Hello,

We fit and look after lower-limb prostheses and run gait trials with our own patients. We build most of our trial equipment ourselves. For above-knee amputees we now need a powered leg with a driven knee and a driven ankle, complete with socket and shoe. It must carry its wearer up stairs as well as down, which a passive leg can't. We would build ten a year.

Powered work is for wearers up to 85 kg; the structure must hold 115 kg. We need peaks of 85 N m at the knee and 110 N m at the ankle. The knee should bend 100° and reach 400°/s. The ankle should move 20° toes up and 40° toes down, at 150°/s. The control needs both joint angles and the weight on the leg, up to 1,700 N.

The complete leg may weigh 5.9 kg. Below the socket, its hard parts should stay within 145 mm from side to side. It runs on 24 V and should walk for 1.8 hours on a charge. If power fails, the knee must sink no faster than 90°/s under 55 N m.

Our first wearer's knee centre is 536 mm above the ground, in a size 43 sports shoe. Other heights should need few changed parts. The leg must take our standard alignment parts: pyramids, 30 mm tube, and four M6 on a 36 mm square. It will meet rain, grit and kneeling, and later the ISO 10328 tests. Our prosthetists must be able to adjust it with hand tools.

This is a premium product; function comes before price. We have a general machine shop and a small electronics bench, and suppliers for castings, sheet metal, composites, moulded and printed plastics, rubber, gears, heat treatment, grinding, wire erosion and circuit boards.

Regards

---

**What a step asks of two joints**

A 115 kg wearer puts 115 × 9.81 = 1,130 N through the leg. For an 85 kg wearer on the level I assume about 41 N m at the knee, and 71 N m from the ankle's drive beside a spring. These moments decide chain life; the brief's peaks decide strength. For bending in the shin I take 150 N m: the ankle's 110 plus about 40 from the spring at 8° toes up. At 20° the spring gives about 105, so shin and load cell must still be worked out for 215.

**85 N m within 145 mm**

A small motor must run fast and be geared down a long way. A screw and crank is the first alternative. With a 35 mm crank it pulls 2.4 kN at mid-travel, but over 100° of bend the lever falls to cos 50°, and the force rises to 3.8 kN. The second is to stack everything on the knee's axis. Motor 73, final chain 21, socket block 20, middle chain 6 and pulley 7 make 127 mm, and three bearings add 27. That is 154 mm before any wall.

So the drive is folded down the shin: a ribbed belt, then two chains. The knee has 5.45 × 52/7 × 34/8 = 172:1. Its 30 mm motor gives 0.55 × 172 × 0.9 = 85 N m. Without the middle stage the ratio is 23:1, and the motor would need 4.1 N m. The first stage is a belt because a seven-tooth chain pinion at 16,700 rpm would meet 1,950 links a second.

The ankle has 4.63 × 38/7 × 37/8 = 116:1. The knee's motor would give only 58 N m there, so it gets a flat 60 mm motor of 1.05 N m: 1.05 × 116 × 0.9 = 110 N m. It lies on the outer side, away from the other leg.

**How many rows of chain**

At peak the final chains pull 85/0.0344 = 2.5 kN and 110/0.0374 = 2.9 kN. One 6.35 mm row breaks at about 3.5 kN but lasts at only about 0.64. Level steps pull 1.19 and 1.90 kN, or 1.9 and 3.0 times that. Two, three and four rows last at 1.7, 2.5 and 3.3 times one, so the knee needs three rows and the ankle four.

The middle chains are single 4.76 mm rows, pulling 0.5 and 0.8 kN at peak against about 1.8 to break. The ankle's pulls about 0.53 kN on a level step, above its lasting load of about 0.31. I drew it narrow, as a wearing part, but this stays open: without a useful life between renewals it needs a second row and a wider case.

Sprockets and pinions are hardened 42CrMo4. Pressed hexagons, 0.03 mm tight, carry torque without backlash.

**Keeping slack out**

Slack would be felt at every reversal. Each pinion bearing sits off centre in a cup that turns under its screws. The final throw of 2.3 mm over ±37° moves the shaft 2.8 mm along the chain. Spring tensioners would give way whenever the drive reverses. The motors sit in eccentric housings, which turn to set the belts. A bearing beyond each small pulley holds the shaft's end against the belt.

**A spring that helps the ankle**

A roller on the shin presses the carbon foot's upper leaf once the shin leans forward. At 120 N/mm and a 50 mm lever this gives about 5 N m a degree without current. The ankle shaft runs in two 30 × 42 × 7 bearings. Chain and weight put (2.9 + 1.1)/2 = 2.0 kN on each, for 2.9 kN static.

**Ends of travel**

Pins in polyurethane sleeves run in slots of the output sprockets, so the stops act at the joint and spare the chains. The knee's two pins share 85 N m at 23.8 mm: 1.8 kN each, or 16 MPa on 8 × 14.4 mm. The ankle has one pin, at 36 MPa, beyond the angles of a stride. Its sleeve isn't shown to bear that; the motor's torque may have to be limited near the stops.

**Weighing the wearer while the shin bends**

A sliding post with guides 20 mm apart would see 7.5 kN on each guide at 150 N m. At a friction of 0.1 that hides 1.5 kN of the 1.7 to be measured. Instead, two parallelograms of short links on needle bearings carry the bending, and disc springs carry the weight. At 2,370 N/mm, 1,900 N gives 0.8 mm, which a Hall sensor reads from a magnet. Two more Hall boards read the joints.

**Structure and making at ten a year**

Ten legs don't pay for casting dies or moulds. Shells, frame, foot bracket and cell blocks are milled from 7075. The shells' seats are cut from the parting face in one set-up, so that shafts line up. The knee frame joins front wall, floor and bearing cheek in one piece, and takes the weight from the knee shaft to the load cell. The knee's 3805 bearing stands 5.5 kN, for an estimated 4.5 in a stumble.

Covers, belt hoods and chain guards are sintered PA12. The kneecap is 3.5 mm thick, with ribs that bear on the metal behind it. Chains, belts, bearings, motors, pyramids, clamps and the foot are bought.

**Power, wires and loss of power**

A 125 Wh pack lies inside the knee cover; 1.8 hours allows 69 W on average. The main board lies against the knee housing, which takes its heat. A membrane covers the cooling slots. Ankle phases and a screened sensor cable run outside the pylon in a slack loop, tied at both ends. No wire crosses the ankle joint, since its motor and sensor ride on the shin.

There is no brake. Three transistors short the knee motor's windings when power or control is lost. I estimate 45 N m s/rad at the joint, so 55 N m gives 70°/s.

**Assembly and service**

The final chains are riveted round sprocket and pinion on the bench and go into the shell together. Motor, belt and middle stage follow. Then the second shell closes on dowels, its joint bedded in neutral silicone, and cups and belt are set. Each cup has three holes, for pressing tool and spanner, which would let grit in to its bearing. They reach up to 11.2 mm from its middle, so a 25 mm film is stuck over them, and renewed after each setting. Frame and load cell, ankle unit, electronics, covers, foot shell and socket come last. Other heights need another length of pylon, or a double receiver for short shanks; legs more than about 30 mm taller also need a longer ankle harness.

**Check against the brief**

The model that follows lacks the changes below; renewal counts, the motors' lasting torque and the load path's strength hold up its release, seals its outdoor use.

- Peak torque: to be tested. The motors' ratings give 85 and 110 N m only if each drive reaches the assumed efficiency of 0.9; there is nothing to spare. Steady walking runs the motors above their lasting torque by estimate; thermistors watch them. They need more lasting torque, from a larger size or better cooling; the heat of a full walk in the sealed leg must be worked out to settle which, and weight may rise.
- Travel: met; knee 115°, ankle 25° up and 45° down.
- Speed: to be tested under load. Rated motor speed scaled to 21.6 V gives 524 and 200°/s.
- Weight reading: 1,900 N for 1,700 at nominal sizes; calibration must show that the tolerances of springs and travel leave enough. Joint angles: met, one sensor each.
- Mass: missed. About 6.7 kg for 5.9; the wide chains and their housings are part of the price. Saving 0.8 kg would take smaller drives, and so less torque, as the whole battery weighs only 0.6 kg: will you accept 6.7 kg and what the motors add?
- Width: met, 130 mm from cup screws to link plug. The soft link cable loops further out.
- Supply: met, a 24 V class pack, 21.6 V nominal and 25.2 full. 1.8 hours: missed by estimate, as the motors overheat first; the battery is to be tested.
- Sinking without power: 70°/s by estimate, but 90 with windings about 70 K hotter; to be tested hot, and the motor's heat limit set to suit.
- Height and shoe: met, 453 + 83 = 536 mm. Knee centres under 497 mm can't be fitted.
- Standard alignment parts: met; pyramids, 30 mm tube, four M6 on a 36 mm square.
- Rain and grit: missed as drawn. Silicone and film close the shells' joints and the cups' holes, but the shafts have no seals beyond some bearings' own, cups and motor housings turn in plain fits, and the bay of battery and board is open round the knee block. That bay, those fits, the ankle motor's cover and the ankle's mouth must be sealed, which may add friction and keeps heat in. Kneeling, and rain and grit once sealed: to be tested.
- 115 kg and ISO 10328: the load path must be worked out at the standard's loads, then tested. Stair steps above about 55 N m at the knee and 79 at the ankle use up final-chain life.
- Hand-tool adjustment: met, but battery and board come off to reach the knee's inner cups. Its bedded-in belt follows chain wear only to about 1.1%. Belts and middle chains have no proven life. A break frees the joint, even with the knee motor shorted, and the wearer can fall. The main board must count steps, and not start the leg past the count at which all belts and chains must be renewed; the model has no such counter yet. Endurance runs at stair loads must still set that count, well short of any break.
- Ten a year: met; no piece made in the shop needs a mould or casting die. Price: not costed.
- Stairs: to be tested, once the control software is written. Socket: drawn as a general oval, it must be shaped to the wearer's limb.

design.py (build123d, millimetres) builds the pieces and their assembly, and ends with product, the parts list, where each made piece names the folder of its shop programs. Its other words: bodies: what moves as one, the first standing still; joins: how the copies of a body hold; joints: a tree, each at 0 in the pose drawn; stops: copies that meet at the end of a range; loops: pins that close a linkage; couples: gears, screws, belts and cables; followers: pushed along until they touch; springs: their two ends; order: each copy with the way it comes from, and how far; show: about six seconds of the product at work; stands: false if it is held, hung or bolted down; mounted: what a wall, door or bench holds; carries: the load of its use; yearly: how many are made in a year; spec: the ratings, loads, sizes and flows of such a product; drives: what moves each axis; tools: tool points with their payload; harnesses: wires and cables with their ends, holds and runs, cut to length. Part 1 of 5:

FILE: design.py
"""Powered knee and ankle prosthesis, right leg: two folded belt-and-chain drives, a load cell and a spring foot."""

import math
from types import SimpleNamespace

from build123d import *


# Pieces are drawn as seen from the inner side of the leg: x backward, y up, z along the joint axes toward the other leg.

KNEE_HEIGHT = 485  # over the toe
SHANK = 453  # knee axis to ankle axis, set by the pylon; from 452 down to 414 a standard double receiver takes the place of the pylon and its clamps
LEAN, FLEX, DORSI = 40, 58, 20  # shin from upright, knee bent, toes up
KNEE_TRAVEL = (-5, 115)
ANKLE_TRAVEL = (-45, 25)

# Shop standards
PITCH = {2: 0.4, 2.5: 0.45, 3: 0.5, 4: 0.7, 5: 0.8, 6: 1.0, 8: 1.25}
CLEAR = {2: 2.4, 2.5: 2.9, 3: 3.4, 4: 4.5, 5: 5.5, 6: 6.6, 8: 9}
LEAD_IN = 0.4
HEX_PRESS = 0.03  # over the flats of a shaft's hexagon, so that its hub sits without backlash; each shaft is matched to its sprocket as that comes from hardening
SLIP = 0.04  # off the diameter of a cup or housing that is turned by hand
LINK_PRESS, PIN_PRESS, POST_PRESS = 0.02, 0.03, 0.05  # off the bore that grips a link's pin or bearing, the roller's pin, the guide post
RING_PRESS = 0.015  # over a journal: k5, with the ring's own undersize
END_PLAY = 0.2  # of a shaft between its two bearings
COVER_WALL = 2

# Bearings: bore, outside, width. Each is pressed on its journal and is a push fit in its H7 seat, so no fitting force crosses the balls
INPUT_BEARING = (7, 19, 6)  # 607
FINAL_BEARING = (8, 22, 7)  # 608 with a full row of balls
NEEDLE_BEARING, NEEDLE_RACE, THRUST_WASHER = (12, 16, 10), (8, 12, 10), (8.2, 15, 0.5)  # HK1210 on its inner ring, beside each final chain and at the knee shaft's outer end
KNEE_END_BEARING = (17, 30, 7)  # 6903
KNEE_MID_BEARING = (25, 37, 10)  # 3805, two rows
ANKLE_BEARING = (30, 42, 7)  # 6806
PULLEY_BEARING = (5, 13, 4)  # 695, the other way round: bonded in its seat, a push fit on the motor's shaft

# Stages. In a drive, z = 0 is the parting of the shells: the base, above it, carries the motor, and the case closes over the chains
# The chains are renewed when the cups reach the ends of their slots
FINAL_CHAIN = SimpleNamespace(pitch=6.35, bush=3.3, inner=3.18, plate=0.75, height=6.02, waist=5, pin=2.3, tooth=2.7, seat=1.7, pinion=8)  # ISO 606 04C, ASME B29.1 no. 25
KNEE_CHAIN = SimpleNamespace(**vars(FINAL_CHAIN), width=20.7, rows=(-6.4, 0, 6.4), z=-3.2)  # 04C-3
ANKLE_CHAIN = SimpleNamespace(**vars(FINAL_CHAIN), width=27.1, rows=(-9.6, -3.2, 3.2, 9.6), z=0)  # 04C-4
MIDDLE_CHAIN = SimpleNamespace(pitch=4.7625, bush=2.48, inner=2.38, plate=0.6, height=4.3, waist=3.5, pin=1.6, width=6.1, rows=(0,), tooth=2.1, seat=1.3, z=-17.9, pinion=7)  # 03C
FINAL_NECK, INPUT_NECK = (10, 9), (6, 5.4)  # diameter at the teeth's flanks, and at the waist of the hollow; plates of the standard's full height clear both at any side play
SMALL_PULLEY_D, CORD_LINE = 13, 0.8  # ISO 9982: the least pulley for profile PH, and how far the cords run over the rims
RIB_PITCH, RIB_DEPTH, RIB_ROOT, RIB_ANGLE = 1.6, 1.3, 0.4, 40  # ISO 9982 profile PH
BELT_Z, BELT_BACK, BELT_RIBS = -2.4, 1.3, 4
ANKLE_BELT_STRETCH = 2  # the ankle's belt is bought so much shorter than it runs, which leaves its housing travel for bedding in
RIBS = [BELT_Z + (k - (BELT_RIBS - 1) / 2) * RIB_PITCH for k in range(BELT_RIBS)]
PULLEY_Z, PULLEY_WEB, PULLEY_RIM = (-6, 1.2), -3.5, 3
PULLEY_HUB_D, PULLEY_HUB_TOP, PULLEY_SCREW_Z = 11, 7, 4
PULLEY_HOLES = (6, 19, 14)  # count, circle's radius, diameter
INPUT_HEX, FINAL_HEX, KNEE_HEX, ANKLE_HEX = 8, 9.5, 21, 32  # across flats
INPUT_HEX_Z, FINAL_HEX_Z = (-7, 0.5), (-21.9, -14.9)
KNEE_WEB_HALF = KNEE_CHAIN.z + KNEE_CHAIN.rows[-1] + KNEE_CHAIN.tooth / 2
COLLAR_PLAY, ANKLE_HUB_BORE, ANKLE_HEX_HALF = 0.45, 38, 5  # between a chain's pins and its pinion's collars; the ankle hub's ends are bored clear of the hexagon, which grips in its middle
OUTPUT_GROOVE, ANKLE_HUB_D, ANKLE_SPOKE, KNEE_SPOKE_HOLES = 4.9, 40.4, 36, (25.3, 8)  # depth under the tips; degrees between the ankle's slots; circle's radius and diameter of holes that save weight
STOP_PIN_D, STOP_PIN_SEAT, STOP_PIN_HALF, STOP_SLEEVE_D, STOP_SLOT, STOP_POST_D = 8, 8.1, 14, 11, 11.4, 14
STOP_LUG, STOP_LUG_HALF, STOP_SLEEVE_HALF = 7, 7.2, 7.5
SHIELD_TOP, SHIELD_DOME, SHIELD_WALL, SHIELD_PLAY, SHIELD_EYE_R = -7.7, -12.6, 1, 0.4, 6.8
SHIELD_EAR_R = 3.2

# Eccentric bearing cups and motor housings
# New chains are taut at one end of the cups' slots. The other end takes up 1.5% of wear in both of the knee's chains, 1.7% in the ankle's
FINAL_THROW, INPUT_THROW, MOTOR_THROW = 2.3, 4, 3
CUP_D, CUP_LENGTH, CUP_FLANGE_D, CUP_FLANGE, CUP_SCREW_R = 29, 7.5, 42, 2.5, 17.5
CUP_SWING, CUP_EYE, CUP_SHOULDER, SPANNER_HOLE = 37, 7, 1.5, 2.5
CUP_SCREW_ANGLES = (45, 135, 225, 315)
CUP_SEAL = (25, 0.3)  # diameter, thickness
CUP_BOSS_R = CUP_FLANGE_D / 2 + 0.5
CASE_SEAT, KNEE_FINAL_SEAT, ANKLE_FINAL_SEAT, INPUT_SEAT = -29.4, 16, 22.4, 8  # z of the faces under the cups' flanges
HOUSING_D, HOUSING_RIM_D, HOUSING_FLATS, HOUSING_EYE, LOCK_Z = 34, 36, 34, 13.5, 6
HOUSING_END, JAW_Z, JAW_BACK, JAW_R, JAW_EYE, JAW_PILLAR = -11.1, -6.3, 8.8, 7.5, 11.5, (10.5, 5.5)  # the jaw reaches round the belt on a pillar: distance, radius
MOTOR_FACE, MOTOR_SHAFT_D, MOTOR_PILOT, MOTOR_SCREW_R, MOTOR_SCREW_SEAT = 12.5, 5, (14, 1.2), 10.5, 6.5
MOTOR_SCREW_ANGLES, MOTOR_SCREW_HEAD = (90, 210, 330), 6
KNEE_MOTOR, ANKLE_MOTOR = (30, 73), (60, 38)  # diameter, length with encoder

# Shells
CASE_FACE, CASE_FLOOR, BASE_FACE, BASE_FLOOR, BELT_FLOOR = -18.5, -16, 10, 8, 2
KNEE_HEAD_R, ANKLE_HEAD_R, EDGE_BREAK = 39.5, 43, 1
PINION_ROOM_R, ROOM_PLAY, SHIELD_ROOM = 13, 0.5, SHIELD_WALL + 0.3
BLISTER_WALL = 2
BELT_ROOF, DOME_ROOF = SHIELD_TOP - 0.5, SHIELD_DOME - 0.3
CASE_HEAD_D, CASE_SCREW_SEAT = 8, -7
DOWEL_D, DOWEL_DEPTH, DOWEL_SLOT = 4, 5.5, 6
PRY_SLOT, KNEE_PRY_SLOTS, ANKLE_PRY_SLOTS = (10, 1.2), [(45.5, -141), (5, -183.5)], [(47.5, 37), (47.5, 130)]  # diameter, depth

# Knee unit
KNEE_DRIVE_Z = -33  # the drive lies on the outer side of the leg
KNEE_FRONT, KNEE_REAR, KNEE_BOTTOM, KNEE_CORNER = -45, 43, -181, 8
KNEE_SHOULDER, KNEE_WAISTS = -25, [(-41.7, -13.6, -4.2), (41.4, -14.4, -4.2)]  # the body's upper corners, and the hollows between them and the drum
KNEE_FACET = (-70, 18, 22)  # the body's front edge falls away from this y: degrees to the front, and to the outer face
KNEE_RIM = (-28, 208)  # angles between which the drum's edge is chamfered
KNEE_BODY_FACE, KNEE_BODY_FLOOR, KNEE_HUB_D, KNEE_HUB_FACE = -17, -15.3, 38, -25
KNEE_BLISTER_FACE, KNEE_BLISTER_FLOOR = -23.4, -21.7  # over the middle chain
KNEE_NEEDLE_Z, KNEE_NEEDLE_BOSS, KNEE_STOP_POST_R = -23.2, 21, 22  # the outer bearing's end, and the diameter round it
KNEE_BOSS_R, KNEE_BOSS_TOP, KNEE_MID_Z = 33, 22.5, 10.5
FRAME_SCREWS = [(-38.5, -25.5), (-39.5, -84), (-30, -175), (36, -174)]
KNEE_CASE_SCREWS = [(37, -25), (37.5, -84)]
KNEE_DOWELS = [(-21.5, -176.5), (-41.3, -77.5)]
FRAME_PIN_AT, FRAME_PIN_LENGTH, FRAME_PIN_DEPTH = (22, -177), 16, 6.5  # takes the shear at the frame's rear foot; pressed in flush with the shells' parting
BLOCK_R, BLOCK_HALF, BLOCK_TOP, BLOCK_LUG = 35, 10, 45, 18  # a straight key passes over the drive's head to the outer alignment screw
FRAME_Z, FRAME_WALL, FLOOR_TOP, SPINE_TOP, CHEEK_Z, FRAME_BOSS_TOP = (KNEE_DRIVE_Z + BASE_FACE, 22), 3, KNEE_BOTTOM + 8, -8, 11, -13
VENTS, VENT = [(-99, 0), (-110, -7), (-119, -8), (-128, -8)], (20, 3.2)  # y, z; length, width
MEMBRANE, MEMBRANE_T = [(-133, -21, 1), (-105, -21, 1), (-105, -12.5), (-94, -12.5, 1), (-94, 12.5, 1), (-133, 12.5, 1)], 0.3  # y, z
HEAT_PAD, GAP_PAD, GAP_PAD_T, GAP_PAD_FITTED = (-30, -91, 35, -73.5), (-29, -90, 34, -74.5, 4.2), 1, 0.85
BOARD_Z, BOARD_T = -12, 1.6
BOARD_OUTLINE = [(-40.5, -163, 3), (-3, -163, 2), (-3, -139, 2), (-0.3, -136, 2), (-0.3, -126, 2), (41, -126, 3), (41, -54, 3), (16, -39, 3), (-17, -39, 2), (-21, -43, 2), (-40.5, -43, 3)]
CRADLE_SCREWS, BOARD_SCREW = [(-32, -58), (32, -62), (-33, -108), (33, -119)], (-36, -151)
BRAKE_RESISTOR, BRAKE_RESISTOR_AT, BRAKE_LEADS = (15.8, 21, 5, 6), (-28.5, 5), (10.2, 4)  # TO-247: width, length, height, hole from the end; x, z on the floor; pitch, length
BATTERY, BATTERY_AT = (74, 74, 56), (0, -88, -5.5)  # twelve 18650 cells
CRADLE_WALL, CRADLE_HEIGHT, CRADLE_SINK, LINER_T, FOAM = 1.5, 30, 2.1, 0.5, (50, 44, 2)

# Covers
COVER_HEAD_R, COVER_EDGE, COVER_PLATEAU, COVER_TOP, COVER_END, COVER_BLEND = 39, 12, 40, 54, -127, 9
COVER_FRONT, COVER_REAR, COVER_LAP, COVER_NOTCH = KNEE_FRONT - COVER_WALL, KNEE_REAR + COVER_WALL, -32, 124
KNEECAP, KNEECAP_WALL, KNEECAP_PLAY = (-11, -3, 41), 3.5, 0.3  # x, y, radius
KNEECAP_RIBS, KNEECAP_LAND = [(-23, -11), (-2, 2), (13, 20)], (132, 183)  # z of the ribs inside; angles of the land under the first
COVER_FRONT_SCREWS, COVER_REAR_SCREWS = [(-62, -16), (-119, 16)], [(-66, -28), (-116, -28)]  # y, z
BAY_FRONT_SCREW, BAY_REAR_SCREW = (-164, 18), (-167, -28)
LEDGE_SCREWS, LEDGE_CABLE, BUNDLE_D = [(-28, -177), (28, -177)], (-18, 43.5), 7
CHARGE_AT, CHARGE_D, CHARGE_DEPTH = (-2, 40), 8, 13  # x, z under the ledge
SWITCH_AT, SWITCH_D, SWITCH_DEPTH = (-30.5, -137), 12, 15
LAMP_AT, LAMP_D, LAMP_DEPTH, LAMP_DOME = (-17, -133.5), 6, 10, 8
MOTOR_CAP_D, MOTOR_CAP_TOP = 38.4, COVER_TOP + 1.4
LINK_PLUG_AT, LINK_PLUG, LINK_HOLE = (16, -131.5, 59.5), (7, 24), (-24, -156)
LINK_GROOVE, LINK_CLIP = (6, 16.6, 18), (11, 20)  # diameter, from and to; along the plug
GUARD_TOP, GUARD_Z, GUARD_TILT, GUARD_WALL = -122, -6, 22, 2.2  # it hangs from its upper end, and stands off the shin below
GUARD_ENDS = [(-21, 21), (-67, 25.5)]  # centre along the guard and radius of its upper and lower dome
GUARD_SCREWS, GUARD_SEAT, GUARD_WEB = [(-140, GUARD_Z), (-163, GUARD_Z)], 3, 9.2
GUARD_HOLE_D, GUARD_HOLE_PITCH, GUARD_HOLE_ROWS, GUARD_HOLE_TURN = 3.2, 7.5, range(-3, 5), 20  # rows are counted from the lower dome's centre
GUARD_BEAD = (1.2, 1, 3.4)  # round the rim: width, from and to

# Hall boards
HALL_D, HALL_SCREWS, HALL_WINDOW, MAGNET = 20, [(-7, 0), (7, 0)], 9, (6, 3)

# Load cell; its origin lies under the knee unit's floor
CELL_PIVOT, CELL_LOBE, CELL_PIN_D, LONG_PIN, SHORT_PIN = 25, 7.5, 8, 64, 50  # at 150 N m the pins bend with 250 MPa, and press 210 into the upper links
CELL_PIN_BORE, CELL_PIN_THREAD = 3, 10
LINK_BEARING, GUIDE_BUSH, BUSH_PLAY = (12, 10), (12, 6), 0.03  # outside, length
CELL_PIN_PRESS, LINK_SEAT = CELL_PIN_D - LINK_PRESS, LINK_BEARING[0] - LINK_PRESS  # R6, as a drawn cup asks in light metal; the links shut the cups in
CELL_UPPER_PIN, LINK_DROP, LINK_REACH = -10.5, 14, 7
CELL_MIDDLE_PIN, CELL_LOWER_PIN = CELL_UPPER_PIN - LINK_DROP, CELL_UPPER_PIN - 2 * LINK_DROP
CELL_ROOF, CELL_SEAT, CELL_BOTTOM = CELL_UPPER_PIN - CELL_LOBE, CELL_LOWER_PIN + CELL_LOBE, -51
LOWER_LINK_T, LINK_W, LINK_PLAY, LINK_LENGTH = LINK_BEARING[1], 2 * CELL_LOBE, 0.2, math.hypot(LINK_DROP, LINK_REACH)
CELL_UPPER_HALF, CELL_BAR, CELL_WINDOW = SHORT_PIN / 2, 8, 21
CELL_LOWER_HALF, UPPER_LINK_T = CELL_UPPER_HALF - LOWER_LINK_T - LINK_PLAY, LONG_PIN / 2 - CELL_UPPER_HALF - LINK_PLAY  # the links lie flush with their pins' ends
CELL_RECESS, CELL_RECESS_DEPTH = (5, 14, -12.5, -3), 6.5  # in the upper block's sides: from and to x, from and to y
CELL_TRAVEL, CELL_LIFT = 0.8, 0.1  # 1900 N of weight, 240 N of pull
CELL_SCREWS = [(x, z) for x in (-14.5, 14.5) for z in (-13.5, 13.5)]
# Two stacks of disc springs press against each other with 570 N, so the cell reads from zero, 2370 N/mm. Outside, bore, thickness, count, fitted length
MAIN_SPRINGS = (20, 10.2, 1.5, 6, 10.5)  # 17% of their cone at rest, 49% at the 1360 N of a step: 280 to 850 MPa
COUNTER_SPRINGS = (14, 7.2, 0.8, 7, 6.6)  # 52% at rest, 25% in a step: 870 to 390 MPa
# Each stack is measured under 570 N, and a shim from 0.1 to 1.5 thick makes up its fitted length within 0.05. Bore, outside, nominal thickness
MAIN_SHIM, COUNTER_SHIM = (10.1, 20, 1), (7.1, 13, 1)
MAIN_SEAT, COUNTER_SEAT = CELL_ROOF - MAIN_SPRINGS[4] - MAIN_SHIM[2], CELL_ROOF + GUIDE_BUSH[1]
CAP_D, CAP_ROOM, COUNTER_ROOM, CAP_SEAT = 18, 18.5, 14.4, COUNTER_SEAT + COUNTER_SPRINGS[4] + COUNTER_SHIM[2]
POST_FOOT, POST_SHANK, POST_STEM = (20.5, -7.5), (10, COUNTER_SEAT - 1 - MAIN_SEAT), (7, CAP_SEAT - MAIN_SEAT)  # diameter, end over the main springs' seat

# Standard prosthetic faces: male pyramid and receiver with four M8, 30 mm tube, four M6 on a 36 square
DOME_R, DOME_D, DOME_RIM = 25, 34, 1.5
DOME_CENTRE = DOME_RIM - math.sqrt(DOME_R**2 - DOME_D**2 / 4)
PYRAMID_NECK, PYRAMID_Z, PYRAMID_ANGLE, GRIP_Z = 12.5, (7, 17), 15, 12.5
PYRAMID_PLATE = (52, 3)
PYRAMID_PINS, PYRAMID_PIN_DEPTH, PYRAMID_BOLT_HEAD, KNEE_GRIP, CELL_GRIP = (-11, 11), 4.8, 13.5, 16, 5.5
FOUR_HOLES = [(u, v) for u in (-18, 18) for v in (-18, 18)]
PYLON_D, PYLON_WALL, TUBE_SEAT, CLAMP_TOP = 30, 2, 19.5, 38
PINCH_AT, PINCH_HALF, CLAMP_SLIT = (19, 31), 6, 1.5  # x, z of the pinch screw

# Socket
ADAPTER_Y, ADAPTER_D, ADAPTER_SCREW_R = (83.5, 91), 45, 18
SOCKET_FLOOR, SOCKET_WALL, SOCKET_END_TOP, SOCKET_BRIM = 94, 3.2, 120, 300
SOCKET_PLATE_D, SOCKET_PLATE_Y, SOCKET_SEAL = 53, (99, 104), (53, 1)
SOCKET_CONE = [(54, SOCKET_FLOOR), (84, SOCKET_END_TOP)]  # diameter, y
SOCKET_END_SECTION = [(49, 86.5), (52, 89.5), (55, 90), (88, SOCKET_END_TOP)]  # diameter, y
SOCKET_ROWS = [(SOCKET_END_TOP, 42, 42, 0), (150, 52, 51, 0), (200, 61, 59, 2), (255, 69, 65, 5), (SOCKET_BRIM + 10, 79, 72, 7)]  # y, half depth, half width, shift outward
VALVE_R, VALVE_Y, VALVE_TURN, VALVE_DIP, VALVE_D, VALVE_HEAD = 34.5, 103.5, 50, 33, 6, 8.5

# Ankle unit
ANKLE_TOP, ANKLE_BRIDGE, ANKLE_BRIDGE_HALF = 141, (-40, 129, 24), 24
ANKLE_STEPS = [(62, 27.9), (50, 32.9)]  # diameter and z of the rings round the joint
ANKLE_BEARING_Z, ANKLE_STOP_POST_R = 22.9, 28.8
ANKLE_BLISTER_FACE, ANKLE_BLISTER_FLOOR, ANKLE_BLISTER_R, ANKLE_CHAIN_FLOOR = 24.4, 22.4, 31.5, 14.9  # over the bracket's cheeks and the middle chain
ANKLE_PULLEY_R, ANKLE_PULLEY_FACE, ANKLE_HUB_RECESS = 37.7, -10, (24, 0.6)  # the case is low over the large pulley
CHAIN_GUARD_R, CHAIN_GUARD_T, CHAIN_GUARD_SIDE, GUARD_PEG, GUARD_PLAY = 42.4, 1.3, (14, 15), (3, 2.5), 0.3
GUARD_PEGS, GUARD_BOSS_D = [(-20.5, 15), (22.8, 15.8)], 6
ANKLE_CASE_SCREWS = [(-34, 80), (43.5, 18), (37.5, 43), (30, 132)]
ANKLE_DOWELS = [(-22, 135), (41, 29)]
ANKLE_COVER_SCREWS, ANKLE_COVER_R, ANKLE_COVER_TOP = [(-30, 72), (38.5, 117.5)], (34.5, 35), (53.5, 40)
CLIP_POST, CLIP_TURN, CLIP_REACH = (56, 107), 160, 10
ROLLER_AT, ROLLER_D, ROLLER_HALF, ROLLER_PIN, NOSE_R = (-51, -4), 16, 6, (5, 36), 7.5
ROLLER_SEATS = (ROLLER_PIN[0] + 0.05, ROLLER_PIN[0] - PIN_PRESS)  # in case and base
SENSOR_CUP_D, SENSOR_CUP_Z, SENSOR_CUP_FLANGE, SENSOR_CUP_SCREW_R = 23, (15.9, 19.4), (36, 1.5), 15
SENSOR_CUP_ANGLES, SENSOR_CHIN_R = (-10, 80, 170), 13.3  # flange and lid are cut back to this radius over the shoe's collar
LID_D, LID_HEIGHT, LID_WALL, LID_SCREW_SEAT, LID_MOUTH = 37, 4.5, 1.3, 2, (125, 2.8)  # angle and width of the cable's way

# Foot; its origin is the ankle axis
BRACKET_R, BRACKET_HALF, BRACKET_GAP, BRACKET_END, BRACKET_FLOOR, BRACKET_HOLE = 21.5, 21.9, 15.4, 33, -43, 10
ANKLE_HUB_HALF = BRACKET_GAP - 0.1
PLATE_TOP, PLATE_T, HEEL, TOE = -51, 6, 52, -173
FOOT_BOLTS, BACKING = (-23, 0, 23), (66, 22, 4)
LEAF_ROOT, LEAF_LENGTH, LEAF_HALF, LEAF_TIP = (-143, PLATE_TOP + PLATE_T / 2), 103, 28, (14, 4)  # half width and thickness at the tip
CAM_X, CAM_T, CAM_HALF, CAM_SCREWS = (73, 105), 5, 5.5, (79, 89)  # along the leaf
# The shoe's last, slice by slice: heel x, y; front x, y; half widths at heel and ball
LAST = [(69, -64, -211, -60, 39, 51), (72, -52, -213, -49, 41, 53), (73, -40, -204, -36, 41, 51), (72, -30, -170, -26, 40, 46), (71, -20, -128, -15, 39, 41), (69, -10, -94, 1, 38, 36), (67, 0, -70, 15, 36, 32)]
SOLE = [(73, -83, -213, -80, 43, 54), (75, -75, -217, -70, 44, 56), (71, -64, -213, -60, 41, 53)]
SHOE_WALL, TOE_OUT, EYELETS = 4, 0.045, (-156, -140, -124, -108, -93, -79)  # the toe turns outward by 45 in 1000
OVERLAY_T, TOE_CAP, HEEL_COUNTER, EYESTAY = 1, -184, (15, -28), (-172, 11, 25)  # sewn on the upper: x; x, y; x and half widths
QUARTER_STRIPS, STRIP_WIDTH, STRIP_RAKE, LACE_END = (-152, -124, -96), 10, 34, 27  # x at the eyestay; how far back each runs to the sole; half width at the ends of the laces
TONGUE_AT, TONGUE_SLOPE, TONGUE = (-82, 7.5), 30, (22, 44, 4, 40)  # length, width, thickness, radius across


def polar(radius, angle, centre=(0, 0)):
    return (centre[0] + radius * math.cos(math.radians(angle)), centre[1] + radius * math.sin(math.radians(angle)))


def bearing_of(start, end):
    return math.degrees(math.atan2(end[1] - start[1], end[0] - start[0]))


def pitch_radius(chain, teeth):
    return chain.pitch / 2 / math.sin(math.pi / teeth)


def tip_diameter(chain, teeth):
    return round(chain.pitch * (0.55 + 1 / math.tan(math.pi / teeth)), 1)


def chain_span(chain, teeth, links):
    """Distance between wheel and pinion at which a chain of so many links is taut."""
    step, span = pitch_radius(chain, teeth) - pitch_radius(chain, chain.pinion), 80
    for _ in range(30):
        slope = math.asin(step / span)
        needed = 2 * span * math.cos(slope) / chain.pitch + (teeth + chain.pinion) / 2 + (teeth - chain.pinion) * slope / math.pi
        span += (links - needed) * chain.pitch / 2
    return span


def belt_span(pulley, length):
    """Distance between the pulleys for a belt of this effective length."""
    step, span = (pulley - SMALL_PULLEY_D) / 2, 60
    for _ in range(30):
        slope = math.asin(step / span)
        span += (length - 2 * span * math.cos(slope) - math.pi * (pulley + SMALL_PULLEY_D) / 2 - 2 * step * slope) / 2
    return span


def eccentric(axis, throw, square, new, settings):
    """A cup or housing that carries an axis off its centre. Its settings are degrees from where the throw lies square to the chain or belt."""
    centre, turns = polar(-throw, square + new, axis), [square + settings[0] + (settings[1] - settings[0]) * k / 4 for k in range(5)]
    return SimpleNamespace(seat=centre, turn=square + new, turns=turns, path=[polar(throw, turn, centre) for turn in turns],
                           screws=[polar(CUP_SCREW_R, square + angle, centre) for angle in CUP_SCREW_ANGLES])


def drive_layout(side, chain, final_seat, output_teeth, final_links, final_angle, teeth, links, pulley, belt, motor, motor_settings, ears, lock_angles, hexagon, stop_radius, stop_angles, swing):
    """Shaft centres of one drive, with new chains and a new belt. Side: 1 with its motor toward the other leg, -1 turned over."""
    final = polar(chain_span(FINAL_CHAIN, output_teeth, final_links), final_angle)
    span, apart = chain_span(MIDDLE_CHAIN, teeth, links), math.dist(final, motor)
    fold = math.degrees(math.acos((span**2 + apart**2 - belt_span(pulley, belt)**2) / (2 * span * apart)))
    middle_angle = bearing_of(final, motor) - fold
    first = polar(span, middle_angle, final)
    belt_angle = bearing_of(first, motor)
    housing = eccentric(motor, MOTOR_THROW, belt_angle + side * 90, *motor_settings)
    return SimpleNamespace(
        final=final, input=first, motor=motor, final_angle=final_angle, middle_angle=middle_angle, belt_angle=belt_angle,
        final_cup=eccentric(final, FINAL_THROW, final_angle - 90, -CUP_SWING, (-CUP_SWING, CUP_SWING)),
        input_cup=eccentric(first, INPUT_THROW, middle_angle + 90, CUP_SWING, (CUP_SWING, -CUP_SWING)),
        housing=housing, ears=ears, side=side, pulley=pulley, belt=belt, output_teeth=output_teeth, final_links=final_links,
        chain=chain, final_seat=final_seat, rim=(chain.z + chain.rows[0] - chain.tooth / 2, chain.z + chain.rows[-1] + chain.tooth / 2),
        chain_room=round(pitch_radius(FINAL_CHAIN, output_teeth) + FINAL_CHAIN.height / 2 + ROOM_PLAY),
        teeth=teeth, links=links, lock_angles=lock_angles, hexagon=hexagon, swing=swing,
        stop_radius=stop_radius, stop_angles=stop_angles, stop_pins=[polar(stop_radius, angle) for angle in stop_angles])


# Knee 79.6/14.6 x 52/7 x 34/8 = 172.1; ankle 67.6/14.6 x 38/7 x 37/8 = 116.2. Swing: the output sprocket's travel in its shells
KNEE = drive_layout(side=1, chain=KNEE_CHAIN, final_seat=KNEE_FINAL_SEAT, output_teeth=34, final_links=40, final_angle=269.3, teeth=52, links=58, pulley=78, belt=260,
                    motor=(22.5, -151.3), motor_settings=(45, (55, -55)), ears=[(28, -77), (-12, -160)], lock_angles=(250, 290),
                    hexagon=KNEE_HEX, stop_radius=23.8, stop_angles=(0, 180), swing=(-KNEE_TRAVEL[1], -KNEE_TRAVEL[0]))
ANKLE = drive_layout(side=-1, chain=ANKLE_CHAIN, final_seat=ANKLE_FINAL_SEAT, output_teeth=37, final_links=42, final_angle=93.5, teeth=38, links=46, pulley=66, belt=225,
                     motor=(0.5, 107), motor_settings=(15, (-30, 35)), ears=[(15, 123), (26, 47)], lock_angles=(180, 148),
                     hexagon=ANKLE_HEX, stop_radius=26.8, stop_angles=(55,), swing=(-ANKLE_TRAVEL[1], -ANKLE_TRAVEL[0]))
PYLON_LENGTH = SHANK + KNEE_BOTTOM + CELL_BOTTOM - ANKLE_TOP - PYRAMID_PLATE[1] - 2 * TUBE_SEAT


def midway(mount):
    """Halfway between the ends of an eccentric's travel."""
    return tuple((first + last) / 2 for first, last in zip(mount.path[0], mount.path[-1]))


def swept(mount, radius):
    """A circle round the axis that an eccentric carries, at the ends and the middle of its travel."""
    return [(*place, radius) for place in mount.path[::2]]


def leaf_angle(toes_up):
    """Slope of the foot's upper leaf when the roller bears on its cam; at 0 it is unloaded."""
    roller = polar(math.hypot(*ROLLER_AT), bearing_of((0, 0), ROLLER_AT) + toes_up)
    return bearing_of(LEAF_ROOT, roller) - math.degrees(math.asin((PLATE_T / 2 + CAM_T + ROLLER_D / 2) / math.dist(LEAF_ROOT, roller)))


# ---------------------------------------------------------------- sketches and features

ALONG_X = Plane.YZ  # sketch in y, z
ALONG_Y = Plane.ZX  # sketch in z, x


def polygon(*corners):
    """Corners (x, y), or (x, y, radius) if rounded."""
    with BuildSketch() as sketch:
        Polygon(*[corner[:2] for corner in corners], align=None)
        for corner in corners:
            if len(corner) == 3:
                fillet(sketch.vertices().sort_by_distance((*corner[:2], 0))[0], corner[2])
    return sketch.sketch


def rectangle(x0, y0, x1, y1, *radius):
    return polygon((x0, y0, *radius), (x1, y0, *radius), (x1, y1, *radius), (x0, y1, *radius))


def discs(diameter, *centres):
    with BuildSketch() as sketch:
        with Locations(*(centres or [(0, 0)])):
            Circle(diameter / 2)
    return sketch.sketch


def band(*circles):
    """Tangents and arcs anticlockwise round circles (x, y, radius); a negative radius is a hollow."""
    pairs = list(zip(circles, circles[1:] + circles[:1]))
    normals = [bearing_of(a, b) - math.degrees(math.acos((a[2] - b[2]) / math.dist(a[:2], b[:2]))) for a, b in pairs]
    with BuildSketch() as sketch:
        with BuildLine():
            for k, (a, b) in enumerate(pairs):
                sweep_angle = (normals[k] - normals[k - 1]) % math.copysign(360, a[2])
                ThreePointArc(*[polar(a[2], normals[k - 1] + sweep_angle * share, a) for share in (0, 0.5, 1)])
                Line(polar(a[2], normals[k], a), polar(b[2], normals[k], b))
        make_face()
    return sketch.sketch


def hull(*circles):
    """The band round those of the circles that reach the outside."""
    outermost = [max(circles, key=lambda circle: circle[0] * u + circle[1] * v + circle[2]) for u, v in (polar(1, angle) for angle in range(0, 360, 3))]
    return band(*[circle for before, circle in zip(outermost[-1:] + outermost, outermost) if circle != before])


def arc_slot(radius, start, end, width):
    with BuildSketch() as sketch:
        with BuildLine():
            for side, (a, b) in ((width / 2, (start, end)), (-width / 2, (end, start))):
                ThreePointArc(*[polar(radius + side, angle) for angle in (a, (a + b) / 2, b)])
                ThreePointArc(polar(radius + side, b), polar(side, b + 90, polar(radius, b)), polar(radius - side, b))
        make_face()
    return sketch.sketch


def milled(sketch, radius):
    """A pocket with the corners that a cutter leaves; with a negative radius, a boss."""
    with BuildSketch() as rounded:
        add(sketch)
        for amount in (-radius, radius):
            offset(amount=amount)
    return rounded.sketch


def hexagon(across_flats):
    with BuildSketch() as sketch:
        RegularPolygon(across_flats / 2, 6, major_radius=False)
    return sketch.sketch


def pad(sketch, start, end, plane=Plane.XY, mode=Mode.ADD):
    extrude(plane.offset(start) * sketch, amount=end - start, dir=plane.z_dir, mode=mode)


def pocket(sketch, start, end, plane=Plane.XY):
    pad(sketch, start, end, plane, Mode.SUBTRACT)


def turned(profile):
    """A solid of revolution about z from its half section, as (diameter, z)."""
    with BuildPart() as solid:
        with BuildSketch(Plane.XZ):
            Polygon(*[(d / 2, z) for d, z in profile], align=None)
        revolve(axis=Axis.Z)
    return solid.part


def bores(places, steps, plane=Plane.XY):
    """Stepped holes, given as (diameter, z) from the mouth inward."""
    tool = turned([(0, steps[0][1]), *steps, (0, steps[-1][1])])
    add([plane.location * Pos(*place) * tool for place in places], mode=Mode.SUBTRACT)


def plain(diameter, mouth, end):
    return [(diameter, mouth), (diameter, end)]


def seat(diameter, mouth, end):
    return [(diameter + 2 * LEAD_IN, mouth), (diameter, mouth + math.copysign(LEAD_IN, end - mouth)), (diameter, end)]


def blind_thread(size, mouth, end):
    return plain(size, mouth, end) + plain(size - PITCH[size], end, end + math.copysign(2 * PITCH[size], end - mouth))


def countersunk(size, mouth, end):
    head = 2.24 * size
    return [(head, mouth), (CLEAR[size], mouth + math.copysign((head - CLEAR[size]) / 2, end - mouth)), (CLEAR[size], end)]


def journal_end(diameter, end, inward):
    """The chamfered end of a shaft, from the axis outward."""
    return [(0, end), (diameter - 2 * LEAD_IN, end), (diameter, end + inward * LEAD_IN)]


def tooth_row(chain, teeth, root, z):
    """Half section of one row of teeth, eased at the tips."""
    tip, half = tip_diameter(chain, teeth), chain.tooth / 2
    return [(root, z - half), (tip - 1.6, z - half), (tip, z - half + 0.3), (tip, z + half - 0.3), (tip - 1.6, z + half), (root, z + half)]


def tooth_rows(chain, teeth, root):
    return [point for row in chain.rows for point in tooth_row(chain, teeth, root, chain.z + row)]


def tooth_gap(chain, teeth):
    """The gap on +x: a seat for the bush and two convex flanks."""
    centre, flank, half_angle = (pitch_radius(chain, teeth), 0), 2.5 * chain.bush, 58 - 70 / teeth
    root = polar(chain.seat, 180 - half_angle, centre)
    pivot = polar(flank, 180 - half_angle, root)
    middle, tip = (polar(flank, rise - half_angle, pivot) for rise in (11, 22))
    low = lambda point: (point[0], -point[1])
    with BuildSketch() as gap:
        with BuildLine():
            ThreePointArc(tip, middle, root)
            ThreePointArc(root, polar(chain.seat, 180, centre), low(root))
            ThreePointArc(low(root), low(middle), low(tip))
            Polyline(low(tip), (tip[0] + 2, -tip[1]), (tip[0] + 2, tip[1]), tip)
        make_face()
    return gap.sketch


def tooth_gaps(chain, teeth):
    with BuildSketch() as gaps:
        gap = tooth_gap(chain, teeth)
        with PolarLocations(0, teeth):
            add(gap)
    return gaps.sketch


def rib_grooves(diameter):
    """Half section of a pulley's grooves, z rising."""
    mouth, root = RIB_ROOT / 2 + RIB_DEPTH * math.tan(math.radians(RIB_ANGLE / 2)), diameter - 2 * RIB_DEPTH
    return [point for z in RIBS for point in ((diameter, z - mouth), (root, z - RIB_ROOT / 2), (root, z + RIB_ROOT / 2), (diameter, z + mouth))]


def necks(section, neck):
    """Middle and half length of each neck in a pinion's section."""
    return [((z0 + z1) / 2, (z1 - z0) / 2) for (d0, z0), (d1, z1) in zip(section, section[1:]) if d0 == d1 == neck[0]]


def hollow_necks(section, neck):
    """Each neck is a half ellipse from flank to flank, so that it has no notch."""
    for z, half in necks(section, neck):
        with BuildSketch(Plane.XZ) as hollow:
            with Locations((neck[0] / 2, z)):
                Ellipse((neck[0] - neck[1]) / 2, half)
            Rectangle(neck[0], 50, mode=Mode.INTERSECT)
        revolve(hollow.sketch, axis=Axis.Z, mode=Mode.SUBTRACT)


def ring_of(count, radius):
    return [polar(radius, 30 + 360 * k / count) for k in range(count)]


def in_drive(drive, place=(0, 0), z=0, turn=0):
    """A place in a drive, with z toward its motor."""
    return drive.frame * Pos(*place) * Rot(Z=turn) * Rot(X=90 - 90 * drive.side) * Pos(0, 0, z)


def lock_plane(drive, angle):
    """Along a motor housing's locking screw, from the housing's axis outward."""
    return Plane((*drive.housing.seat, LOCK_Z), x_dir=(0, 0, 1), z_dir=(*polar(1, angle), 0))


# ---------------------------------------------------------------- pieces of both drives

NEEDLE_JOURNAL, NEEDLE_SEAT = NEEDLE_RACE[0] + RING_PRESS, NEEDLE_BEARING[1] - LINK_PRESS
INPUT_PINION_SECTION = [
    *journal_end(7, -27.9, 1), (7, -21.9), (8.2, -21.9), (8.2, -21.1), (INPUT_NECK[0], -21.1), *tooth_row(MIDDLE_CHAIN, MIDDLE_CHAIN.pinion, INPUT_NECK[0], MIDDLE_CHAIN.z),
    (INPUT_NECK[0], -14.6), (10, -14.6), (10, INPUT_HEX_Z[0]), (9, INPUT_HEX_Z[0]), (9, INPUT_HEX_Z[1] - 1.1), (7, INPUT_HEX_Z[1] - 0.4), *journal_end(7, 6.5, -1)[::-1]]
SMALL_PULLEY_SECTION = [
    (0, PULLEY_Z[0]), (SMALL_PULLEY_D, PULLEY_Z[0]), *rib_grooves(SMALL_PULLEY_D), (SMALL_PULLEY_D, PULLEY_Z[1]),
    (PULLEY_HUB_D, PULLEY_Z[1]), (PULLEY_HUB_D, PULLEY_HUB_TOP), (0, PULLEY_HUB_TOP)]
SMALL_PULLEY_BORE = MOTOR_SHAFT_D + 0.02  # room for retaining compound
CUP_SECTION = [*journal_end(CUP_FLANGE_D, -CUP_FLANGE, 1), (CUP_FLANGE_D, 0), (CUP_D - SLIP, 0), *journal_end(CUP_D - SLIP, CUP_LENGTH, -1)[::-1]]
NEEDLE_CUP_D, NEEDLE_CUP_END, NEEDLE_CUP_HOLES = 26, -4.2, [(-6.5, -7.5), (-6.5, 7.5)]
NEEDLE_CUP_SECTION = [*journal_end(NEEDLE_CUP_D, NEEDLE_CUP_END, 1), (NEEDLE_CUP_D, -CUP_FLANGE), *CUP_SECTION[1:]]
HOUSING_SECTION = [*journal_end(HOUSING_D - SLIP, HOUSING_END, 1), (HOUSING_D - SLIP, BASE_FACE), (HOUSING_RIM_D, BASE_FACE), *journal_end(HOUSING_RIM_D, MOTOR_FACE, -1)[::-1]]


def needle_race_z(drive):
    return drive.final_seat - CUP_LENGTH - END_PLAY


def final_pinion_section(drive):
    chain, race = drive.chain, needle_race_z(drive)
    low, high = (chain.z + side * (chain.width / 2 + COLLAR_PLAY) for side in (-1, 1))
    return [*journal_end(8, FINAL_HEX_Z[0] - FINAL_BEARING[2], 1), (8, FINAL_HEX_Z[0] + 0.1), (10.7, FINAL_HEX_Z[0] + 1), (10.7, FINAL_HEX_Z[1]), (11.5, FINAL_HEX_Z[1]), (11.5, low), (FINAL_NECK[0], low),
            *tooth_rows(chain, chain.pinion, FINAL_NECK[0]),
            (FINAL_NECK[0], high), (11, high), (11, race), (NEEDLE_JOURNAL, race), *journal_end(NEEDLE_JOURNAL, race + NEEDLE_RACE[2], -1)[::-1]]


def make_final_pinion(drive=KNEE):
    """A row of eight teeth for each row of the chain, cut on their shaft, with the hexagon for the middle sprocket."""
    section = final_pinion_section(drive)
    with BuildPart() as pinion:
        add(turned(section))
        hollow_necks(section, FINAL_NECK)
        pocket(tooth_gaps(FINAL_CHAIN, FINAL_CHAIN.pinion), *drive.rim)
        pocket(discs(14) - hexagon(FINAL_HEX + HEX_PRESS), *FINAL_HEX_Z)
    return pinion.part


def make_ankle_final_pinion():
    return make_final_pinion(ANKLE)


def make_input_pinion():
    """Seven teeth cut on their shaft, with the hexagon for the large pulley."""
    with BuildPart() as pinion:
        add(turned(INPUT_PINION_SECTION))
        hollow_necks(INPUT_PINION_SECTION, INPUT_NECK)
        pocket(tooth_gaps(MIDDLE_CHAIN, MIDDLE_CHAIN.pinion), MIDDLE_CHAIN.z - 2, MIDDLE_CHAIN.z + 2)
        pocket(discs(14) - hexagon(INPUT_HEX + HEX_PRESS), *INPUT_HEX_Z)
    return pinion.part


def middle_sprocket_section(drive):
    nose, back = FINAL_HEX_Z
    return [(0, nose), (12.4, nose), (12.4, nose + 0.8), (16, nose + 0.8), *tooth_row(MIDDLE_CHAIN, drive.teeth, 16, MIDDLE_CHAIN.z), (16, back), (0, back)]


def middle_sprocket_holes(drive):
    """Rings of lightening holes: centres and diameter."""
    return [(ring_of(6, 23.5), 19), (ring_of(12, 31.5)[1::2], 7)] if drive is KNEE else [(ring_of(8, 18), 11)]


def make_middle_sprocket(drive):
    with BuildPart() as sprocket:
        add(turned(middle_sprocket_section(drive)))
        pocket(tooth_gaps(MIDDLE_CHAIN, drive.teeth), *FINAL_HEX_Z)
        for centres, diameter in middle_sprocket_holes(drive):
            pocket(discs(diameter, *centres), *FINAL_HEX_Z)
        pocket(hexagon(FINAL_HEX), *FINAL_HEX_Z)
    return sprocket.part


def make_knee_middle_sprocket():
    return make_middle_sprocket(KNEE)


def make_ankle_middle_sprocket():
    return make_middle_sprocket(ANKLE)


def output_sprocket_section(drive):
    """The knee's spokes are widened to lugs where they meet the stop sleeves; the ankle's hub fills the bracket's fork."""
    groove, (low, high) = tip_diameter(FINAL_CHAIN, drive.output_teeth) - 2 * OUTPUT_GROOVE, drive.rim
    rim, end = tooth_rows(drive.chain, drive.output_teeth, groove)[1:-1], ANKLE_HUB_HALF
    if drive is KNEE:
        return [(0, low), *rim, *plain(2 * drive.stop_radius + STOP_LUG, high, STOP_LUG_HALF), (0, STOP_LUG_HALF)]
    return [(0, -end), *plain(ANKLE_HUB_D, -end, low), *rim, *plain(ANKLE_HUB_D, high, end), (0, end)]


def inside_rim(drive, less=0):
    return discs(2 * (drive.stop_radius - less) + STOP_SLOT)


def output_sprocket_recesses(drive, side):
    """Outline, mouth and floor of each recess in one face. The rim reaches out over the posts of the stop pins."""
    face, lugs = drive.rim[side > 0], side * STOP_LUG_HALF
    if drive is ANKLE:
        return [(inside_rim(drive) - discs(ANKLE_HUB_D), face, lugs), (discs(ANKLE_HUB_BORE), side * ANKLE_HUB_HALF, side * ANKLE_HEX_HALF)]
    web = (discs(2 * drive.stop_radius - STOP_LUG), lugs, side * KNEE_WEB_HALF)
    return [web] if side > 0 else [(inside_rim(drive), face, lugs), web]


def output_sprocket_slots(drive):
    """Radius, from, to and width of each stop pin's slot; the ankle has two more that save weight."""
    arcs = [(pin - drive.swing[1], pin - drive.swing[0]) for pin in drive.stop_angles]
    slots = [(drive.stop_radius, start + 0.5, end - 0.5, STOP_SLOT) for start, end in arcs]
    if drive is ANKLE:
        start, end = arcs[0]
        window = (360 - (end - start) - 3 * ANKLE_SPOKE) / 2
        slots += [(drive.stop_radius, first, first + window, STOP_SLOT) for first in (end + ANKLE_SPOKE, start - ANKLE_SPOKE - window)]
    return slots

def make_output_sprocket(drive):
    with BuildPart() as sprocket:
        add(turned(output_sprocket_section(drive)))
        pocket(tooth_gaps(FINAL_CHAIN, drive.output_teeth), *drive.rim)
        for slot in output_sprocket_slots(drive):
            pocket(arc_slot(*slot), -STOP_LUG_HALF, STOP_LUG_HALF)
        for side in (-1, 1):
            for recess in output_sprocket_recesses(drive, side):
                pocket(*recess)
        if drive is KNEE:
            spokes = [polar(KNEE_SPOKE_HOLES[0], (start + end) / 2 + 90) for _, start, end, _ in output_sprocket_slots(drive)]
            pocket(discs(KNEE_SPOKE_HOLES[1], *spokes), -STOP_LUG_HALF, STOP_LUG_HALF)
        pocket(hexagon(drive.hexagon), -BRACKET_GAP, BRACKET_GAP)
    return sprocket.part


def make_knee_output_sprocket():
    return make_output_sprocket(KNEE)


def make_ankle_output_sprocket():
    return make_output_sprocket(ANKLE)


def large_pulley_section(drive):
    return [(0, INPUT_HEX_Z[0]), (12.5, INPUT_HEX_Z[0]), (12.5, PULLEY_Z[0]), (drive.pulley, PULLEY_Z[0]), *rib_grooves(drive.pulley), (drive.pulley, PULLEY_Z[1]), (0, PULLEY_Z[1])]


def make_large_pulley(drive):
    """Dished, so that its rim passes round the end of the bearing's cup."""
    nose, hub = INPUT_HEX_Z[1] - END_PLAY, -END_PLAY
    with BuildPart() as pulley:
        add(turned(large_pulley_section(drive)))
        pocket(discs(drive.pulley - 2 * PULLEY_RIM), PULLEY_WEB, PULLEY_Z[1])
        add(turned([(0, PULLEY_WEB), *plain(16, PULLEY_WEB, hub), *plain(10.8, hub, nose), (0, nose)]))
        pocket(discs(PULLEY_HOLES[2], *ring_of(*PULLEY_HOLES[:2])), *INPUT_HEX_Z)
        pocket(hexagon(INPUT_HEX), *INPUT_HEX_Z)
    return pulley.part


def make_knee_large_pulley():
    return make_large_pulley(KNEE)


def make_ankle_large_pulley():
    return make_large_pulley(ANKLE)


def make_small_pulley():
    with BuildPart() as pulley:
        add(turned(SMALL_PULLEY_SECTION))
        bores([(0, 0)], plain(SMALL_PULLEY_BORE, PULLEY_HUB_TOP, PULLEY_Z[0]))
        bores([(0, PULLEY_SCREW_Z)], plain(3, PULLEY_HUB_D, 0), ALONG_X)
    return pulley.part


def cup_slot(angle):
    return arc_slot(CUP_SCREW_R, angle - CUP_SWING, angle + CUP_SWING, CLEAR[3])


def make_cup(bearing, throw):
    """Carries a pinion bearing off its centre: turning it under its screws tightens the chain. A bridging spanner turns both cups of a pinion as one."""
    floor, relief = CUP_LENGTH - bearing[2], bearing[1] - 2 * CUP_SHOULDER
    with BuildPart() as cup:
        add(turned(CUP_SECTION))
        bores([(throw, 0)], seat(bearing[1], CUP_LENGTH, floor) + plain(relief, floor, -0.5) + plain(CUP_EYE, -0.5, -CUP_FLANGE))
        for angle in CUP_SCREW_ANGLES:
            pocket(cup_slot(angle), -CUP_FLANGE, 0)
        bores([(throw, side * (relief / 2 - CUP_SHOULDER)) for side in (-1, 1)], plain(SPANNER_HOLE, -CUP_FLANGE, 0))
    return cup.part


def make_eccentric_cup():
    return make_cup(FINAL_BEARING, FINAL_THROW)


def make_input_cup():
    return make_cup(INPUT_BEARING, INPUT_THROW)


def make_needle_cup():
    """The final pinion's cup in the base: a needle bearing takes the chain's pull, and a washer behind it the shaft's end."""
    floor = CUP_LENGTH - NEEDLE_BEARING[2] - THRUST_WASHER[2]
    with BuildPart() as cup:
        add(turned(NEEDLE_CUP_SECTION))
        bores([(FINAL_THROW, 0)], seat(NEEDLE_SEAT, CUP_LENGTH, floor) + plain(CUP_EYE, floor, NEEDLE_CUP_END))
        for angle in CUP_SCREW_ANGLES:
            pocket(cup_slot(angle), -CUP_FLANGE, 0)
        bores(NEEDLE_CUP_HOLES, plain(SPANNER_HOLE, NEEDLE_CUP_END, CUP_LENGTH))
    return cup.part


def make_cup_seal():
    """Polyester film, stuck over a cup's eye and spanner holes once it is set"""
    with BuildPart() as seal:
        pad(discs(CUP_SEAL[0]), 0, CUP_SEAL[1])
    return seal.part


def housing_jaw():
    return band((MOTOR_THROW, 0, JAW_R), (MOTOR_THROW, -JAW_PILLAR[0], JAW_PILLAR[1]))


def make_motor_housing():
    """Carries the motor off its centre: a thin spanner on its rim turns it and tightens the belt, to 150 N a span at the knee and 250 at the ankle.
    At a friction of only 0.5 the belts then pass 114 and 207 N, for 75 and 144 at the motors' peaks. A bearing in the jaw holds the shaft's end and takes three quarters of the belt's load; 54 and 97 N stay on the motors."""
    pilot_floor, bearing_floor = MOTOR_FACE - MOTOR_PILOT[1] - 0.3, JAW_Z - PULLEY_BEARING[2]
    with BuildPart() as housing:
        add(turned(HOUSING_SECTION))
        pocket(discs(40) - hexagon(HOUSING_FLATS), BASE_FACE, MOTOR_FACE)
        pocket(discs(40) - housing_jaw(), HOUSING_END, BELT_FLOOR)
        pocket(rectangle(-20, -JAW_BACK, 20, 20), JAW_Z, BELT_FLOOR)
        bores([(MOTOR_THROW, 0)], plain(MOTOR_PILOT[0], MOTOR_FACE, pilot_floor) + plain(HOUSING_EYE, pilot_floor, BELT_FLOOR))
        bores([(MOTOR_THROW, 0)], plain(PULLEY_BEARING[1], JAW_Z, bearing_floor) + plain(JAW_EYE, bearing_floor, HOUSING_END))
        screws = [polar(MOTOR_SCREW_R, angle, (MOTOR_THROW, 0)) for angle in MOTOR_SCREW_ANGLES]
        bores(screws, plain(MOTOR_SCREW_HEAD, HOUSING_END, MOTOR_SCREW_SEAT) + plain(CLEAR[3], MOTOR_SCREW_SEAT, MOTOR_FACE))
    return housing.part


def belt_hood(drive, grow):
    """Round the belt, at every setting of the eccentrics."""
    over = BELT_BACK + SHIELD_PLAY + grow
    return hull(*swept(drive.input_cup, drive.pulley / 2 + over), *swept(drive.housing, SMALL_PULLEY_D / 2 + over))


def jaw_dome(drive, grow):
    """Round the motor housing's jaw and pillar, at every setting."""
    over = SHIELD_PLAY + grow
    pillars = [(*polar(JAW_PILLAR[0], turn - drive.side * 90, axis), JAW_PILLAR[1] + over) for turn, axis in zip(drive.housing.turns, drive.housing.path)]
    return hull(*swept(drive.housing, JAW_R + over), *pillars)


def shield_ears(drive, grow=0):
    return band(*[(*ear, SHIELD_EAR_R + grow) for ear in drive.ears])


def belt_room(drive):
    return belt_hood(drive, SHIELD_ROOM) + jaw_dome(drive, SHIELD_ROOM) + shield_ears(drive, 1)


def make_belt_shield(drive):
    """A closed hood over belt, pulleys and jaw that keeps chain grease off them."""
    with BuildPart() as shield:
        pad(belt_hood(drive, SHIELD_WALL), SHIELD_TOP, BELT_FLOOR)
        pad(jaw_dome(drive, SHIELD_WALL), SHIELD_DOME, BELT_FLOOR)
        pad(shield_ears(drive), BELT_FLOOR - COVER_WALL, BELT_FLOOR)
        pocket(belt_hood(drive, 0), SHIELD_TOP + SHIELD_WALL, BELT_FLOOR)
        pocket(jaw_dome(drive, 0), SHIELD_DOME + SHIELD_WALL, BELT_FLOOR)
        pocket(hull(*swept(drive.input_cup, SHIELD_EYE_R)), SHIELD_TOP, 0)
        bores(drive.ears, plain(CLEAR[2.5], BELT_FLOOR - COVER_WALL, BELT_FLOOR))
    return shield.part


def make_knee_belt_shield():
    return make_belt_shield(KNEE)


def make_ankle_belt_shield():
    with BuildPart() as shield:
        add(make_belt_shield(ANKLE))
        mirror(about=Plane.XY, mode=Mode.REPLACE)
    return shield.part


def make_stop_sleeve():
    """Polyurethane, 65 Shore D. The knee's two press their pins with 10 MPa when the wearer leans on the straight knee with 56 N m, and 16 at the motor's peak.
    The ankle's lies beyond the angles of a stride; the motor's peak would give 36."""
    with BuildPart() as sleeve:
        pad(discs(STOP_SLEEVE_D) - discs(STOP_PIN_D), -STOP_SLEEVE_HALF, STOP_SLEEVE_HALF)
    return sleeve.part


def stop_pin_seat(drive, side):
    """Both shells trap the pin with a little play, so that the dowels alone locate them."""
    end = STOP_PIN_HALF + END_PLAY
    bores(drive.stop_pins, plain(STOP_PIN_SEAT, side * BASE_FLOOR, side * end) + plain(STOP_PIN_SEAT - 0.2, side * end, side * (end + 1)))


def dowel_slot(dowels):
    with BuildSketch() as slot:
        with Locations(dowels[1]):
            SlotOverall(DOWEL_SLOT, DOWEL_D, rotation=bearing_of(*dowels))
    return slot.sketch


def dowel_seats(dowels, face, side):
    """Of the base's two dowels, the first enters a reamed hole and the second a slot that points at it."""
    floor = face + side * DOWEL_DEPTH
    bores(dowels[:1], plain(DOWEL_D, face, floor) + plain(DOWEL_D - 0.2, floor, floor + side))
    pocket(dowel_slot(dowels), face, floor)


def final_chain_room(drive):
    return hull((0, 0, drive.chain_room), *swept(drive.final_cup, PINION_ROOM_R), (*drive.final_cup.seat, CUP_D / 2 + ROOM_PLAY))


def middle_chain_room(drive, grow=0):
    wheel = pitch_radius(MIDDLE_CHAIN, drive.teeth) + MIDDLE_CHAIN.height / 2 + ROOM_PLAY
    return hull(*swept(drive.final_cup, wheel + grow), (*drive.input_cup.seat, CUP_BOSS_R - BLISTER_WALL + grow))


def case_seats(drive):
    """Bores and threads for the two cups in a case."""
    for cup in (drive.final_cup, drive.input_cup):
        bores([cup.seat], seat(CUP_D, CASE_SEAT, 0))
        bores(cup.screws, blind_thread(3, CASE_SEAT, KNEE_BLISTER_FLOOR))


def base_screws(cup):
    """No key reaches under the flat motor."""
    return cup.screws[1:] if cup is ANKLE.input_cup else cup.screws


def base_seats(drive):
    """Bores and threads for two cups, the motor housing and the belt shield in a base."""
    pocket(discs(2 * CUP_BOSS_R, drive.input_cup.seat), INPUT_SEAT, BASE_FACE)
    for cup, face in ((drive.final_cup, drive.final_seat), (drive.input_cup, INPUT_SEAT)):
        bores([cup.seat], seat(CUP_D, face, 0))
        bores(base_screws(cup), plain(3, face, 0))
    bores([drive.housing.seat], seat(HOUSING_D, BASE_FACE, 0))
    bores(drive.ears, plain(2.5, BELT_FLOOR, BASE_FACE))
    for angle in drive.lock_angles:
        bores([(0, 0)], plain(CLEAR[4], 70, HOUSING_D / 2 + 9) + plain(4, HOUSING_D / 2 + 9, 0), lock_plane(drive, angle))


# ---------------------------------------------------------------- knee unit

KNEE_SHAFT_END = CHEEK_Z + KNEE_END_BEARING[2] - KNEE_DRIVE_Z
KNEE_SPROCKET_Z = (-5, KNEE_WEB_HALF)
KNEE_RACE_Z = (KNEE_NEEDLE_Z + END_PLAY, KNEE_NEEDLE_Z + END_PLAY + NEEDLE_RACE[2])
KNEE_BLOCK_Z = (-BLOCK_HALF - KNEE_DRIVE_Z, BLOCK_HALF - KNEE_DRIVE_Z)
KNEE_FACET_PLANE = Plane(Pos(KNEE_FRONT, KNEE_FACET[0], KNEE_BODY_FACE) * Rot(Z=KNEE_FACET[1]) * Rot(Y=KNEE_FACET[2]))
KNEE_SHAFT_BORE = (13, -8)  # diameter, z of its floor
PLUG_SEAT, PLUG_LENGTH = 14, 6
PLUG_SECTION = [*journal_end(PLUG_SEAT - SLIP, -PLUG_LENGTH, 1), *journal_end(PLUG_SEAT - SLIP, 0, -1)[::-1]]
KNEE_SHAFT_SECTION = [
    *journal_end(NEEDLE_JOURNAL, KNEE_RACE_Z[0], 1), (NEEDLE_JOURNAL, KNEE_RACE_Z[1]), (11, KNEE_RACE_Z[1]), (20.5, -10),
    (20.5, -5), (24, -4), (24, KNEE_WEB_HALF), (28, KNEE_WEB_HALF), (28, KNEE_MID_Z - END_PLAY), (25, KNEE_MID_Z - END_PLAY),
    (25, KNEE_BLOCK_Z[0] - 0.5), (24, KNEE_BLOCK_Z[0]), (24, KNEE_BLOCK_Z[1] - 1.5), (20.5, KNEE_BLOCK_Z[1]),
    (20.5, KNEE_BLOCK_Z[1] + 0.5), (17, KNEE_BLOCK_Z[1] + 0.5), *journal_end(17, KNEE_SHAFT_END, -1)[::-1]]


def knee_corners(y, grow=0):
    return [(x, y, KNEE_CORNER + grow) for x in (KNEE_FRONT + KNEE_CORNER, KNEE_REAR - KNEE_CORNER)]


def knee_outline(grow=0):
    """The frame's outline, which runs smoothly from the head into the front."""
    return band((0, 0, KNEE_HEAD_R + grow), (KNEE_FRONT + 25, KNEE_SHOULDER, 25 + grow), *knee_corners(KNEE_BOTTOM + KNEE_CORNER, grow), knee_corners(KNEE_SHOULDER, grow)[1])


def knee_shell_outline():
    """A drum on a shouldered body."""
    front, rear = knee_corners(KNEE_SHOULDER)
    return band((0, 0, KNEE_HEAD_R), KNEE_WAISTS[0], front, *knee_corners(KNEE_BOTTOM + KNEE_CORNER), rear, KNEE_WAISTS[1])


def knee_belt_room():
    """With the corners under the belt, which are hollow to save weight"""
    return belt_room(KNEE) + polygon((-42.5, -135, 5), (-32, -167.5, 5), (-17, -167.5, 3), (-17, -177, 4.2), (16, -177, 4.2), (16, -167.5, 3), (39.5, -167.5, 5), (39.5, -120), (-42.5, -120))
